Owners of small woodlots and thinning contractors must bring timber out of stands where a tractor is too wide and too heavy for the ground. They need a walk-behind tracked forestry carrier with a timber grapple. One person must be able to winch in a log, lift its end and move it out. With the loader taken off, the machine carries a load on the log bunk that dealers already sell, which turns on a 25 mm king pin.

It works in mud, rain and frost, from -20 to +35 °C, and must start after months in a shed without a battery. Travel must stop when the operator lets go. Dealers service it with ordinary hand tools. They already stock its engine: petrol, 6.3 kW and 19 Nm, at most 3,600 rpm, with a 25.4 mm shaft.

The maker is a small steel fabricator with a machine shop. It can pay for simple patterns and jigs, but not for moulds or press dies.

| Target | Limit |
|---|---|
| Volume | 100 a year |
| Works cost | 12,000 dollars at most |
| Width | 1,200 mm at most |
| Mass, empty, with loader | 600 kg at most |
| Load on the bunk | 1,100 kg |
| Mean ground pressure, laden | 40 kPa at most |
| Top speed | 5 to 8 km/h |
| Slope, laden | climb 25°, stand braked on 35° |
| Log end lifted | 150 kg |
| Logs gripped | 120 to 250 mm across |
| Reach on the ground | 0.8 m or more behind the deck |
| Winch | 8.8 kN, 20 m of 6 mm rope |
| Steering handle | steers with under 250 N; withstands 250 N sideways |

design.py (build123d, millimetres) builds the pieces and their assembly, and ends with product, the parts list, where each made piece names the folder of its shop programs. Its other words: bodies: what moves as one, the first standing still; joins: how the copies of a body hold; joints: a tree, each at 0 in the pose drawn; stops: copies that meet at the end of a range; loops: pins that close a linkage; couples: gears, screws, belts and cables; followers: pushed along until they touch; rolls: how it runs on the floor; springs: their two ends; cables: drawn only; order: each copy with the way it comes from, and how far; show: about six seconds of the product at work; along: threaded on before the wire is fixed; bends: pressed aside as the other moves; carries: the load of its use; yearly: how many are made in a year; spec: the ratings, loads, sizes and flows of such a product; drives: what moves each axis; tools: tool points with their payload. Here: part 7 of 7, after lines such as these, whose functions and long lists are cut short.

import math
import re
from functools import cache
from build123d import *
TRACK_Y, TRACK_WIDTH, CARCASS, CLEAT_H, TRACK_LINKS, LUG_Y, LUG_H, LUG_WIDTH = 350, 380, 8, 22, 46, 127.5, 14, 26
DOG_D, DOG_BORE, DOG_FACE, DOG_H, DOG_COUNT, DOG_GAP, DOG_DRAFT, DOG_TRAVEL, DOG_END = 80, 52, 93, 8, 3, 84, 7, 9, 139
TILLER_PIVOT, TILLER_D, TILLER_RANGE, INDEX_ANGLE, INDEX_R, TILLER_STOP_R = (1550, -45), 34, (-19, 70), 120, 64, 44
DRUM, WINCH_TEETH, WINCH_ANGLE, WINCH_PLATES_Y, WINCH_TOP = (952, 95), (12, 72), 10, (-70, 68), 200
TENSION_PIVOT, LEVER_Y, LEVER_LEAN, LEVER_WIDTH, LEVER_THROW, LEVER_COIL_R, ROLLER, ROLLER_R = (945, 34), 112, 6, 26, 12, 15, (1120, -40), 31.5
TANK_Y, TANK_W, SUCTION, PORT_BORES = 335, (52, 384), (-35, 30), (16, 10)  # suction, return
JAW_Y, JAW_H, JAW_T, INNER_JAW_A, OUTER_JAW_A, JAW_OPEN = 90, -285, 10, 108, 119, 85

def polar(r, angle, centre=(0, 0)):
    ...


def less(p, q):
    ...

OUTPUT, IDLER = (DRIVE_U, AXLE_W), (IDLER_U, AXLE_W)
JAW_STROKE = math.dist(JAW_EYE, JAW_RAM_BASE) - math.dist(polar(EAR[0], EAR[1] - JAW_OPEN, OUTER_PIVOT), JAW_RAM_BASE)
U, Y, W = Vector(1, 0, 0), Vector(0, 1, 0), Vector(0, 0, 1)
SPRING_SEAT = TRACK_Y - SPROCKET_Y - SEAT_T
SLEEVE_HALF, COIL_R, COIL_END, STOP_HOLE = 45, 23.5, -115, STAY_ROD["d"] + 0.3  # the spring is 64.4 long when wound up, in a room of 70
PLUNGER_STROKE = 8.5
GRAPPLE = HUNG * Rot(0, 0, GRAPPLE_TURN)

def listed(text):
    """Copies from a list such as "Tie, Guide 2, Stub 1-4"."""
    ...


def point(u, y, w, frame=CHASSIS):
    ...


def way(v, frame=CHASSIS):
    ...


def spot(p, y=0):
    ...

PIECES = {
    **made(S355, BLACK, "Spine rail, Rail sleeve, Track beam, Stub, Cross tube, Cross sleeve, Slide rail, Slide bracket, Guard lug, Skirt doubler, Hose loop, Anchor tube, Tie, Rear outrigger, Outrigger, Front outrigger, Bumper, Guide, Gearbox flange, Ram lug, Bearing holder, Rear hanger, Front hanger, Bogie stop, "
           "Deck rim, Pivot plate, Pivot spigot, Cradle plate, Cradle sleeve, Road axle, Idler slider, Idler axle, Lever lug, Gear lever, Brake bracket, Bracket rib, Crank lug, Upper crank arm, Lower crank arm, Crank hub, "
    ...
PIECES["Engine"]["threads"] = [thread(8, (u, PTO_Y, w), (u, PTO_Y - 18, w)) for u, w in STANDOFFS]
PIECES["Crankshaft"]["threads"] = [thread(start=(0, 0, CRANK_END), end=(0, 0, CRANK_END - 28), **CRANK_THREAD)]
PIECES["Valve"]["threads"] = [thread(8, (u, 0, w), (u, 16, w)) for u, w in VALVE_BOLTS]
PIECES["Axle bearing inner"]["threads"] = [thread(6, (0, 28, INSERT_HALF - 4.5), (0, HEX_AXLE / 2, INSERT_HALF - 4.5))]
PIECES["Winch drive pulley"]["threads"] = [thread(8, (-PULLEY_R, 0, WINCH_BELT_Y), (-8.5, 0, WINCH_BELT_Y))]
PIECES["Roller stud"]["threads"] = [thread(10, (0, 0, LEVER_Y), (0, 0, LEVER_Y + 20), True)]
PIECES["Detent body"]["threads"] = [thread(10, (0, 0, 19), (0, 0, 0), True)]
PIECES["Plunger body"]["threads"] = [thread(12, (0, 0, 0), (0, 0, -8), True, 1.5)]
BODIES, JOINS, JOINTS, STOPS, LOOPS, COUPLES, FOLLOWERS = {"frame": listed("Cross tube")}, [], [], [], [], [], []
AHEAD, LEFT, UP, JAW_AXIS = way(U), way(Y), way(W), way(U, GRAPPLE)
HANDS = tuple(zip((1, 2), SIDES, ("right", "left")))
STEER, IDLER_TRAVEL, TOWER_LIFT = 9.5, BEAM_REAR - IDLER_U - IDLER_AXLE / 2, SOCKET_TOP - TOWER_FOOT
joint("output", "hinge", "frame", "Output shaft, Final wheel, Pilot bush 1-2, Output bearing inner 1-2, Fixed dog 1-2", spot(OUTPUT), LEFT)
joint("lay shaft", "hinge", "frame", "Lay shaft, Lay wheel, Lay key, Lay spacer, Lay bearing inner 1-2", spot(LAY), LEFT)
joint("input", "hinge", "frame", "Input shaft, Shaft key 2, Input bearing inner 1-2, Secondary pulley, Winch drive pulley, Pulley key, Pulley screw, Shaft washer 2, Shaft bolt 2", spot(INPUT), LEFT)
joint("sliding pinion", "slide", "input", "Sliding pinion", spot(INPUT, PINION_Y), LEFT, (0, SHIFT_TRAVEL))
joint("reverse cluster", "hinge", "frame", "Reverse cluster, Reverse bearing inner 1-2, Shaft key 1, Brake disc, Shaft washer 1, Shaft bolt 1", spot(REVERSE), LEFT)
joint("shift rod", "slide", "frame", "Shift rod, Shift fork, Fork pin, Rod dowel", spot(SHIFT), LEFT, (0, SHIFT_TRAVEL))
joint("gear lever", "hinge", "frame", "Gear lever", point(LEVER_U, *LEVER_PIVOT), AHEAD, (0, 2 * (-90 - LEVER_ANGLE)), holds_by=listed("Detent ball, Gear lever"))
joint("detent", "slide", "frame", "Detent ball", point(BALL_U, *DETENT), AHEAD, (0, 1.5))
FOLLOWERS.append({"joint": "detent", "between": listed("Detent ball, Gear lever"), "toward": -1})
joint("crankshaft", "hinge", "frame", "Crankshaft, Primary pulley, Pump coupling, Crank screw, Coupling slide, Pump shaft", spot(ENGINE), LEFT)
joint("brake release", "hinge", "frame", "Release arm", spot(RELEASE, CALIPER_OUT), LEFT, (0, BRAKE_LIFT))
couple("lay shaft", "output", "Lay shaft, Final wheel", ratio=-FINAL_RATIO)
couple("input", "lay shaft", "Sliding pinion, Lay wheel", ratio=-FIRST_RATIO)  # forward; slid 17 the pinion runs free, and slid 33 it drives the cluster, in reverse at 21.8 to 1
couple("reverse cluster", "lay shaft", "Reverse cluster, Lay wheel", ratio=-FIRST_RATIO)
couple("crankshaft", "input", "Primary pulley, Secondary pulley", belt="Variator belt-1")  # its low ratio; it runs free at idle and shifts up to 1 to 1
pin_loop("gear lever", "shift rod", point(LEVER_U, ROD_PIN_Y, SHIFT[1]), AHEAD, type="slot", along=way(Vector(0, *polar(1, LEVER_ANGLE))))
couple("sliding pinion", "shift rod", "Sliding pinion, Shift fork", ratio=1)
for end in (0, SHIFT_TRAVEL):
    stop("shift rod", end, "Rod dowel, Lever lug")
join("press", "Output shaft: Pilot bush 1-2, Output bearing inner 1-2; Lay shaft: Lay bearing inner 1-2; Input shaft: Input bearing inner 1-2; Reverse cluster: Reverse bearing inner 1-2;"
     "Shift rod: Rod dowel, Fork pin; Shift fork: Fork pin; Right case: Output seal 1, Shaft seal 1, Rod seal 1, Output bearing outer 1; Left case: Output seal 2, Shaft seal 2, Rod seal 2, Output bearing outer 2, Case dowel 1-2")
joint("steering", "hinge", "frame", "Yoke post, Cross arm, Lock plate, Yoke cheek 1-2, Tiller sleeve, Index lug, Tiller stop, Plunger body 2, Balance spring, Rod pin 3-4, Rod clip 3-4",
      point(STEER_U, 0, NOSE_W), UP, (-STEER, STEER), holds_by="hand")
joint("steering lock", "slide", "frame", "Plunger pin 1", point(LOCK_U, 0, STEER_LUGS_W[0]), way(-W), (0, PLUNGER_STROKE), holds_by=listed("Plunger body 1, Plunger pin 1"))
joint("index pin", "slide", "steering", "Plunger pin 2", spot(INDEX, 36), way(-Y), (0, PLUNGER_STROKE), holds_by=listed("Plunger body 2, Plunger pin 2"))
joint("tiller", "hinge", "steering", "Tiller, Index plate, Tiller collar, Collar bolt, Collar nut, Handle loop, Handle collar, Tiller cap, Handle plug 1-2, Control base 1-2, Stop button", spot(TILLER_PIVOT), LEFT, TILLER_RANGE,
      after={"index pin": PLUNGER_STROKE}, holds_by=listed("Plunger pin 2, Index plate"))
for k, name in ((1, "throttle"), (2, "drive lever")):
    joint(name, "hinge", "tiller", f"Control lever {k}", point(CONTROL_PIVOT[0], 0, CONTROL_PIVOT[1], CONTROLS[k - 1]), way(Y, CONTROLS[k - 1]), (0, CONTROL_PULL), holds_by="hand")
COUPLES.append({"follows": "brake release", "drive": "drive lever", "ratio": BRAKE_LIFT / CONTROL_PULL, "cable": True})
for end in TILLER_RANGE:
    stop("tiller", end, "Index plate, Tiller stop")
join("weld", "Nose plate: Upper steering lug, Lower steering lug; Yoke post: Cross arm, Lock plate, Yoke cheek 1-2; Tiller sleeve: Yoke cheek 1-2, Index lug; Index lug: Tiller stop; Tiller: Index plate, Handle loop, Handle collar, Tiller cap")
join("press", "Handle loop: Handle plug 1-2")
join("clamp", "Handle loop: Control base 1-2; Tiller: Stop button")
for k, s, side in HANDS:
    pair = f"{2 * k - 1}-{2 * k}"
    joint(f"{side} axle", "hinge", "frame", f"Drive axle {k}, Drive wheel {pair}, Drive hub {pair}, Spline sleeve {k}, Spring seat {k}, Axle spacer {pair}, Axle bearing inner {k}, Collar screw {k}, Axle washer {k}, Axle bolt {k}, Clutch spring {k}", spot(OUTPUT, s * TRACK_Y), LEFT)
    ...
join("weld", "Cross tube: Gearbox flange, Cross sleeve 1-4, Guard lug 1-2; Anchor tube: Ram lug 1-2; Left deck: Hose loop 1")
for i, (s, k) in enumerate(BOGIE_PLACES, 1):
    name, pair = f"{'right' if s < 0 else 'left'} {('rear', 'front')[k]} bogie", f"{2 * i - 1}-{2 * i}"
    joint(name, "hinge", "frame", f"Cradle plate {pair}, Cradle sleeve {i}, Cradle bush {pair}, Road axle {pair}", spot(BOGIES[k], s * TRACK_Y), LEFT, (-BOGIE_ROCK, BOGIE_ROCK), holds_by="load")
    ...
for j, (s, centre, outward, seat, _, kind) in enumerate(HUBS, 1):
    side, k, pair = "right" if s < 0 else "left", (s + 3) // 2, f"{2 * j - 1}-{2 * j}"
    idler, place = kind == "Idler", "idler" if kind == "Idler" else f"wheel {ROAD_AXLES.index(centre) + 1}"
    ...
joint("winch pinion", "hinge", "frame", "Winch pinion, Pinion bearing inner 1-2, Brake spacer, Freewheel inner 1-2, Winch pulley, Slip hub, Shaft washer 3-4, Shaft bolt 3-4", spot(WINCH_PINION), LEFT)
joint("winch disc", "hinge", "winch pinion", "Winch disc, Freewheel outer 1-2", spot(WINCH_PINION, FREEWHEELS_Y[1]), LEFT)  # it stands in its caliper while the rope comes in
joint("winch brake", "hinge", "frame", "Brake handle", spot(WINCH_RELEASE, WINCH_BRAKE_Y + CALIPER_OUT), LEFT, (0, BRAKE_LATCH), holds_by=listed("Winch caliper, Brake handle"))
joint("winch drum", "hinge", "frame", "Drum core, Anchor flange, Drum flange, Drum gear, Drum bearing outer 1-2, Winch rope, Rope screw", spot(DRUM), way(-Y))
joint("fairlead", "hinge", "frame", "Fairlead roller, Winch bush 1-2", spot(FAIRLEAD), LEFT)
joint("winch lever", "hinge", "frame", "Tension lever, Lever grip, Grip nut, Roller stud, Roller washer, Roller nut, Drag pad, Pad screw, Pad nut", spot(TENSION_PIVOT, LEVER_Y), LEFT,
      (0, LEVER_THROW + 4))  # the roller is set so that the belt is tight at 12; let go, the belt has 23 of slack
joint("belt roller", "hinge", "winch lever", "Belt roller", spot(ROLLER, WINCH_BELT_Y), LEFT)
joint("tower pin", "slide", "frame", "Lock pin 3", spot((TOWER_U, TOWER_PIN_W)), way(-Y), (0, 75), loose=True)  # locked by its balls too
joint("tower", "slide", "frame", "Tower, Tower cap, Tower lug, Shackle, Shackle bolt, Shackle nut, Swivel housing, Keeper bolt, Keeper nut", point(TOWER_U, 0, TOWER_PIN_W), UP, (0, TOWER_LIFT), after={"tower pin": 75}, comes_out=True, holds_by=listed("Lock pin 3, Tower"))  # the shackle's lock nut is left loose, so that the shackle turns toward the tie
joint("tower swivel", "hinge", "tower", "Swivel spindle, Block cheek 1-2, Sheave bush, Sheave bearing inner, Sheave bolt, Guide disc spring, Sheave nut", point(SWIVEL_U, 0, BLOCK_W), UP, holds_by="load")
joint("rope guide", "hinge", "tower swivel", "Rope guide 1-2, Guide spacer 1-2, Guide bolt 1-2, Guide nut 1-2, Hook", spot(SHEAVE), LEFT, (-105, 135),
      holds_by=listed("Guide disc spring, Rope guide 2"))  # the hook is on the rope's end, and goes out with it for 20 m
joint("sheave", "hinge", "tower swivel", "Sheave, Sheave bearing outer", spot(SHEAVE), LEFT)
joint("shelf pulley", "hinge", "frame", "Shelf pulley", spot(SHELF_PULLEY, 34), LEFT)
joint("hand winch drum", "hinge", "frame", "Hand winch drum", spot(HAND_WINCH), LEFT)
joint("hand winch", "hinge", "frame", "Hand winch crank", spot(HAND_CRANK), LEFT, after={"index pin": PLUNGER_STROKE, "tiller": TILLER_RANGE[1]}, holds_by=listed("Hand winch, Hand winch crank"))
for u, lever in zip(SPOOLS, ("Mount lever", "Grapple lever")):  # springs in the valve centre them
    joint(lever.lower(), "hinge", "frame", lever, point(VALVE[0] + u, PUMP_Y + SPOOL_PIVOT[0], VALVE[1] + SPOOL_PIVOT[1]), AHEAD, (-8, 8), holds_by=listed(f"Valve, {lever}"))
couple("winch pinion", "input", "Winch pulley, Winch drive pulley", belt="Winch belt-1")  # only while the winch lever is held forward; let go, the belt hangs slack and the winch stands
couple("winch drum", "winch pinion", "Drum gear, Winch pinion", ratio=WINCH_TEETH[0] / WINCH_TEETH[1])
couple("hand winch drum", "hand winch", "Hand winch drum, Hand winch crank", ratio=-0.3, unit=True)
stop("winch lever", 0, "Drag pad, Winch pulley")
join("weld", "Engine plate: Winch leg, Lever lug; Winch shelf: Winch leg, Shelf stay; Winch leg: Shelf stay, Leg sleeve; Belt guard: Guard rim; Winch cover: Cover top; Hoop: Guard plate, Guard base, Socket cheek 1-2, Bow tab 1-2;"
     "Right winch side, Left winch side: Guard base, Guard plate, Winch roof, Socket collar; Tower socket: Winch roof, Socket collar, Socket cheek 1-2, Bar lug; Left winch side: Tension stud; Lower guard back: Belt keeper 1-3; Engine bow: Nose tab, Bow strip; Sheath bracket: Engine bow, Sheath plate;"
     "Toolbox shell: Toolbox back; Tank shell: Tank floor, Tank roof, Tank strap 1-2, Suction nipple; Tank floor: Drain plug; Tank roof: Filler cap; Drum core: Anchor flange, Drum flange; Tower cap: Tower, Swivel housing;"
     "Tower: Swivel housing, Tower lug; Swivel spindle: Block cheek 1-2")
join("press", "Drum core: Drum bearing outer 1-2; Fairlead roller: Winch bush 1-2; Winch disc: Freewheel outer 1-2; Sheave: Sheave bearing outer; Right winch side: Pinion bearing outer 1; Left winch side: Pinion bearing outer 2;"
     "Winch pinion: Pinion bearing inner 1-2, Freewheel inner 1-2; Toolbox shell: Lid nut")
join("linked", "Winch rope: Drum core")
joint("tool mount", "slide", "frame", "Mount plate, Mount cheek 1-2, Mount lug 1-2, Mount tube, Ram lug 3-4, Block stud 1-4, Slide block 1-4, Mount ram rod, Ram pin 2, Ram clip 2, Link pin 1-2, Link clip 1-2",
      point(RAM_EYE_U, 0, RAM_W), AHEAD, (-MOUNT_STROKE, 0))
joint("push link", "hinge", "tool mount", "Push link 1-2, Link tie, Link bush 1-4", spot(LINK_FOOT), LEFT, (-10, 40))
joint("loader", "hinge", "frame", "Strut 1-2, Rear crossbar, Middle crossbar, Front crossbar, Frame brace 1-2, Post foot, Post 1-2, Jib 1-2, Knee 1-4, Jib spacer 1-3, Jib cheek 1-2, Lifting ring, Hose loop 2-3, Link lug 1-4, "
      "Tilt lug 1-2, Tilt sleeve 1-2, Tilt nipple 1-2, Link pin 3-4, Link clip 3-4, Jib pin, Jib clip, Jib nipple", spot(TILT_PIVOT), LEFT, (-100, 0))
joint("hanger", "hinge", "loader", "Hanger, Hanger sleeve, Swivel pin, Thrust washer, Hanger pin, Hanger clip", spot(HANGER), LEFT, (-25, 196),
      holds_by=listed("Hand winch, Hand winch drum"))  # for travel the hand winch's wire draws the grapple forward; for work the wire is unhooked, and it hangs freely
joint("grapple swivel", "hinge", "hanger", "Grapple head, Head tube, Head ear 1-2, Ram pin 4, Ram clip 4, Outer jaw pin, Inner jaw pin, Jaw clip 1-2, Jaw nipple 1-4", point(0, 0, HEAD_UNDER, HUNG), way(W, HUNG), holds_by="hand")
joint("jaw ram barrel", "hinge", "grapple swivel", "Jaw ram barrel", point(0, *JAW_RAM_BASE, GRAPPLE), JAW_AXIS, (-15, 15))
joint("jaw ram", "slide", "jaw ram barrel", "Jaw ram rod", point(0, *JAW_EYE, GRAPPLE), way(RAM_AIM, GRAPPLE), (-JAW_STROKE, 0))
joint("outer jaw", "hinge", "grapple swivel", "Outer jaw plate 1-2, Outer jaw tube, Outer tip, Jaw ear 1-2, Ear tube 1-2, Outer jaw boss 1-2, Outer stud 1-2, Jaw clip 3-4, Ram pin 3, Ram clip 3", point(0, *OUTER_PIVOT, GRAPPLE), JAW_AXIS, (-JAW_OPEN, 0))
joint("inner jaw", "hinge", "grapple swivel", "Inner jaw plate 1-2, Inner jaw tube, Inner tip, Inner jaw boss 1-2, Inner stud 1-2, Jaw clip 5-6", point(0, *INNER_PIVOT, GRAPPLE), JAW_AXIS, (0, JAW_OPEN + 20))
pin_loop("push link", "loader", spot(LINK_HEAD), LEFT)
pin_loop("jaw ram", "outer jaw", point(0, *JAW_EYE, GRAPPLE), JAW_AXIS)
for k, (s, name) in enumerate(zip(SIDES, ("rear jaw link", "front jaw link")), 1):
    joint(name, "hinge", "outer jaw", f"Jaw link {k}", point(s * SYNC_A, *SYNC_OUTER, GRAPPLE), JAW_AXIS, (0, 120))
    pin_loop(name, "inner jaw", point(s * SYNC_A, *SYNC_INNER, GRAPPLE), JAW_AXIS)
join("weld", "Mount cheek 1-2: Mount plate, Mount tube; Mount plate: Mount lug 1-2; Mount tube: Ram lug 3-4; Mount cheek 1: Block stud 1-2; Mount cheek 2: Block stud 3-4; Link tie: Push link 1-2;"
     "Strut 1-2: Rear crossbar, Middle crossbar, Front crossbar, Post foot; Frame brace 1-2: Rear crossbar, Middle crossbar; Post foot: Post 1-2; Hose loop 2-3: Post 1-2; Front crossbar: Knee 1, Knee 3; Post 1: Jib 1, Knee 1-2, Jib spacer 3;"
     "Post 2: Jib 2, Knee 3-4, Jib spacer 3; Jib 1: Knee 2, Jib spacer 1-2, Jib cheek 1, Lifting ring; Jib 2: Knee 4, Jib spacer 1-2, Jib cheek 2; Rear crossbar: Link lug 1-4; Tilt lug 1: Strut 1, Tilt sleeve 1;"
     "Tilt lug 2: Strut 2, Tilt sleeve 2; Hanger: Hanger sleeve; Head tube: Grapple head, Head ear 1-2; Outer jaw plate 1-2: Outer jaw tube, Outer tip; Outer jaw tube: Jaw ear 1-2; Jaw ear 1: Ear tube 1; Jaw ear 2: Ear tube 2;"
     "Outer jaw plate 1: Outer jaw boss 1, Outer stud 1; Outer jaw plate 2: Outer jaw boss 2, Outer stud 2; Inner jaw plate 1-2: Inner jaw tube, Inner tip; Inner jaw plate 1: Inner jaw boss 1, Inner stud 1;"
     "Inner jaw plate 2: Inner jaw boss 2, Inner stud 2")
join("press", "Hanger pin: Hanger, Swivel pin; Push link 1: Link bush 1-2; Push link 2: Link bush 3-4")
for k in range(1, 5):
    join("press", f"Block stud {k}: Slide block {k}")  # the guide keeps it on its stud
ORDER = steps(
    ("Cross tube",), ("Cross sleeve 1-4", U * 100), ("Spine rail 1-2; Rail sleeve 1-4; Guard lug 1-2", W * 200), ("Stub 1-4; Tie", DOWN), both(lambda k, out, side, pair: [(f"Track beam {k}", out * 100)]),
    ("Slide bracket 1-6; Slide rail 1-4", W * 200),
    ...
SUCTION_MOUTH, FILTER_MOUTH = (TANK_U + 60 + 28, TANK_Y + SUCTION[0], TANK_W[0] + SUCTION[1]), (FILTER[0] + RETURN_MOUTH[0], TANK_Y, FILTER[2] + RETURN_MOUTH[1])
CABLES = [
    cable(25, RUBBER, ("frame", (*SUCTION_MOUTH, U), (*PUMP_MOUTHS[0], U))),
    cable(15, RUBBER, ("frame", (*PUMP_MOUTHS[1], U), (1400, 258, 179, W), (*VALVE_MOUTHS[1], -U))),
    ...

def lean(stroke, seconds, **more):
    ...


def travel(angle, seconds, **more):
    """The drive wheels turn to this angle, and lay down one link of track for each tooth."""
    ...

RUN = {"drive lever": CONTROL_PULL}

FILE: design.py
product = {
    "name": "Tracked forestry carrier with grapple",
    "yearly": 100,
    "pieces": PIECES,
    "bodies": BODIES,
    "joins": JOINS,
    "joints": JOINTS,
    "stops": STOPS,
    "loops": LOOPS,
    "couples": COUPLES,
    "followers": FOLLOWERS,
    "bends": [["Winch belt-1", "Belt roller-1"]],
    "springs": [{"copy": f"Clutch spring-{k}", "from": [f"{side} dog", spot(OUTPUT, s * DOG_END)], "to": [f"{side} axle", spot(OUTPUT, s * SPRING_SEAT)]} for k, s, side in HANDS]
    + [{"copy": "Balance spring-1", "from": ["steering", point(TILLER_PIVOT[0] + COIL_R, 12 - SLEEVE_HALF, TILLER_PIVOT[1])], "to": ["tiller", point(TILLER_PIVOT[0] + COIL_R, COIL_END - 12, TILLER_PIVOT[1])]},
       {"copy": "Lever spring-1", "from": ["frame", spot(polar(LEVER_COIL_R, 180, TENSION_PIVOT), WINCH_PLATES_Y[1] - 2)], "to": ["winch lever", spot(polar(LEVER_COIL_R, 180, TENSION_PIVOT), LEVER_Y + 3)]}],
    "cables": CABLES,
    # Rated at the variator's low ratio and top speed at its high one; the output's brake is set by springs. The cylinders' figures are for pushing; the counterbalance valve and the shut spool hold them
    "drives": [
        {"joint": "output", "by": listed("Engine, Crankshaft"), "rated": 750, "peak": 890, "speed": 1320, "brake": True},
        {"joint": "tool mount", "by": listed("Mount ram barrel, Mount ram rod"), "rated": 17500, "peak": 17500, "speed": 53, "brake": True},
        {"joint": "jaw ram", "by": listed("Jaw ram barrel, Jaw ram rod"), "rated": 17500, "peak": 17500, "speed": 53, "brake": True},
    ],
    "tools": [{"on": "Grapple head-1", "at": point(0, 0, JAW_H - 90, GRAPPLE), "payload_kg": 150}],
    "rolls": {"along": [1, 0, 0], "wheels": []},
    "order": ORDER,
    "show": [
        {"move": {**RUN, "index pin": PLUNGER_STROKE}, "seconds": 0.2},
        travel(240, 0.6),
        lean(-150, 1.8, **dict.fromkeys(RUN, 0), **{"jaw ram": -round(JAW_STROKE - 0.5), "tiller": TILLER_RANGE[1]}),
        lean(-255, 1.3),
        {"move": {"jaw ram": -15, "index pin": 0}, "seconds": 1},
        lean(-150, 2),
        {"move": RUN, "seconds": 0.2},
        travel(600, 0.7, steering=1.2),  # takes up the push rod's free play
        {"move": {"steering": STEER}, "seconds": 0.7},
    ],
    "carries": [{"on": ["Mount plate-1"], "newtons": 10800}, {"on": ["Grapple head-1"], "newtons": 1500}],
    "spec": {"grams": 540000, "size": [None, 2 * TRACK_Y + TRACK_WIDTH, None],
             "loads": [{"joint": "output", "newton_metres": 750}, {"on": "Sheave-1", "newtons": 8800, "way": way(-U)}, {"on": "Handle loop-1", "newtons": 250, "way": LEFT}],
             "flows": [{"of": "hydraulic oil", "bar": 0.3, "in": point(*less(FILTER_MOUTH, (0, 0, -3))), "out": point(*less(SUCTION_MOUTH, (3, 0, 0))), "bore": PORT_BORES[1] - 1}]},
}
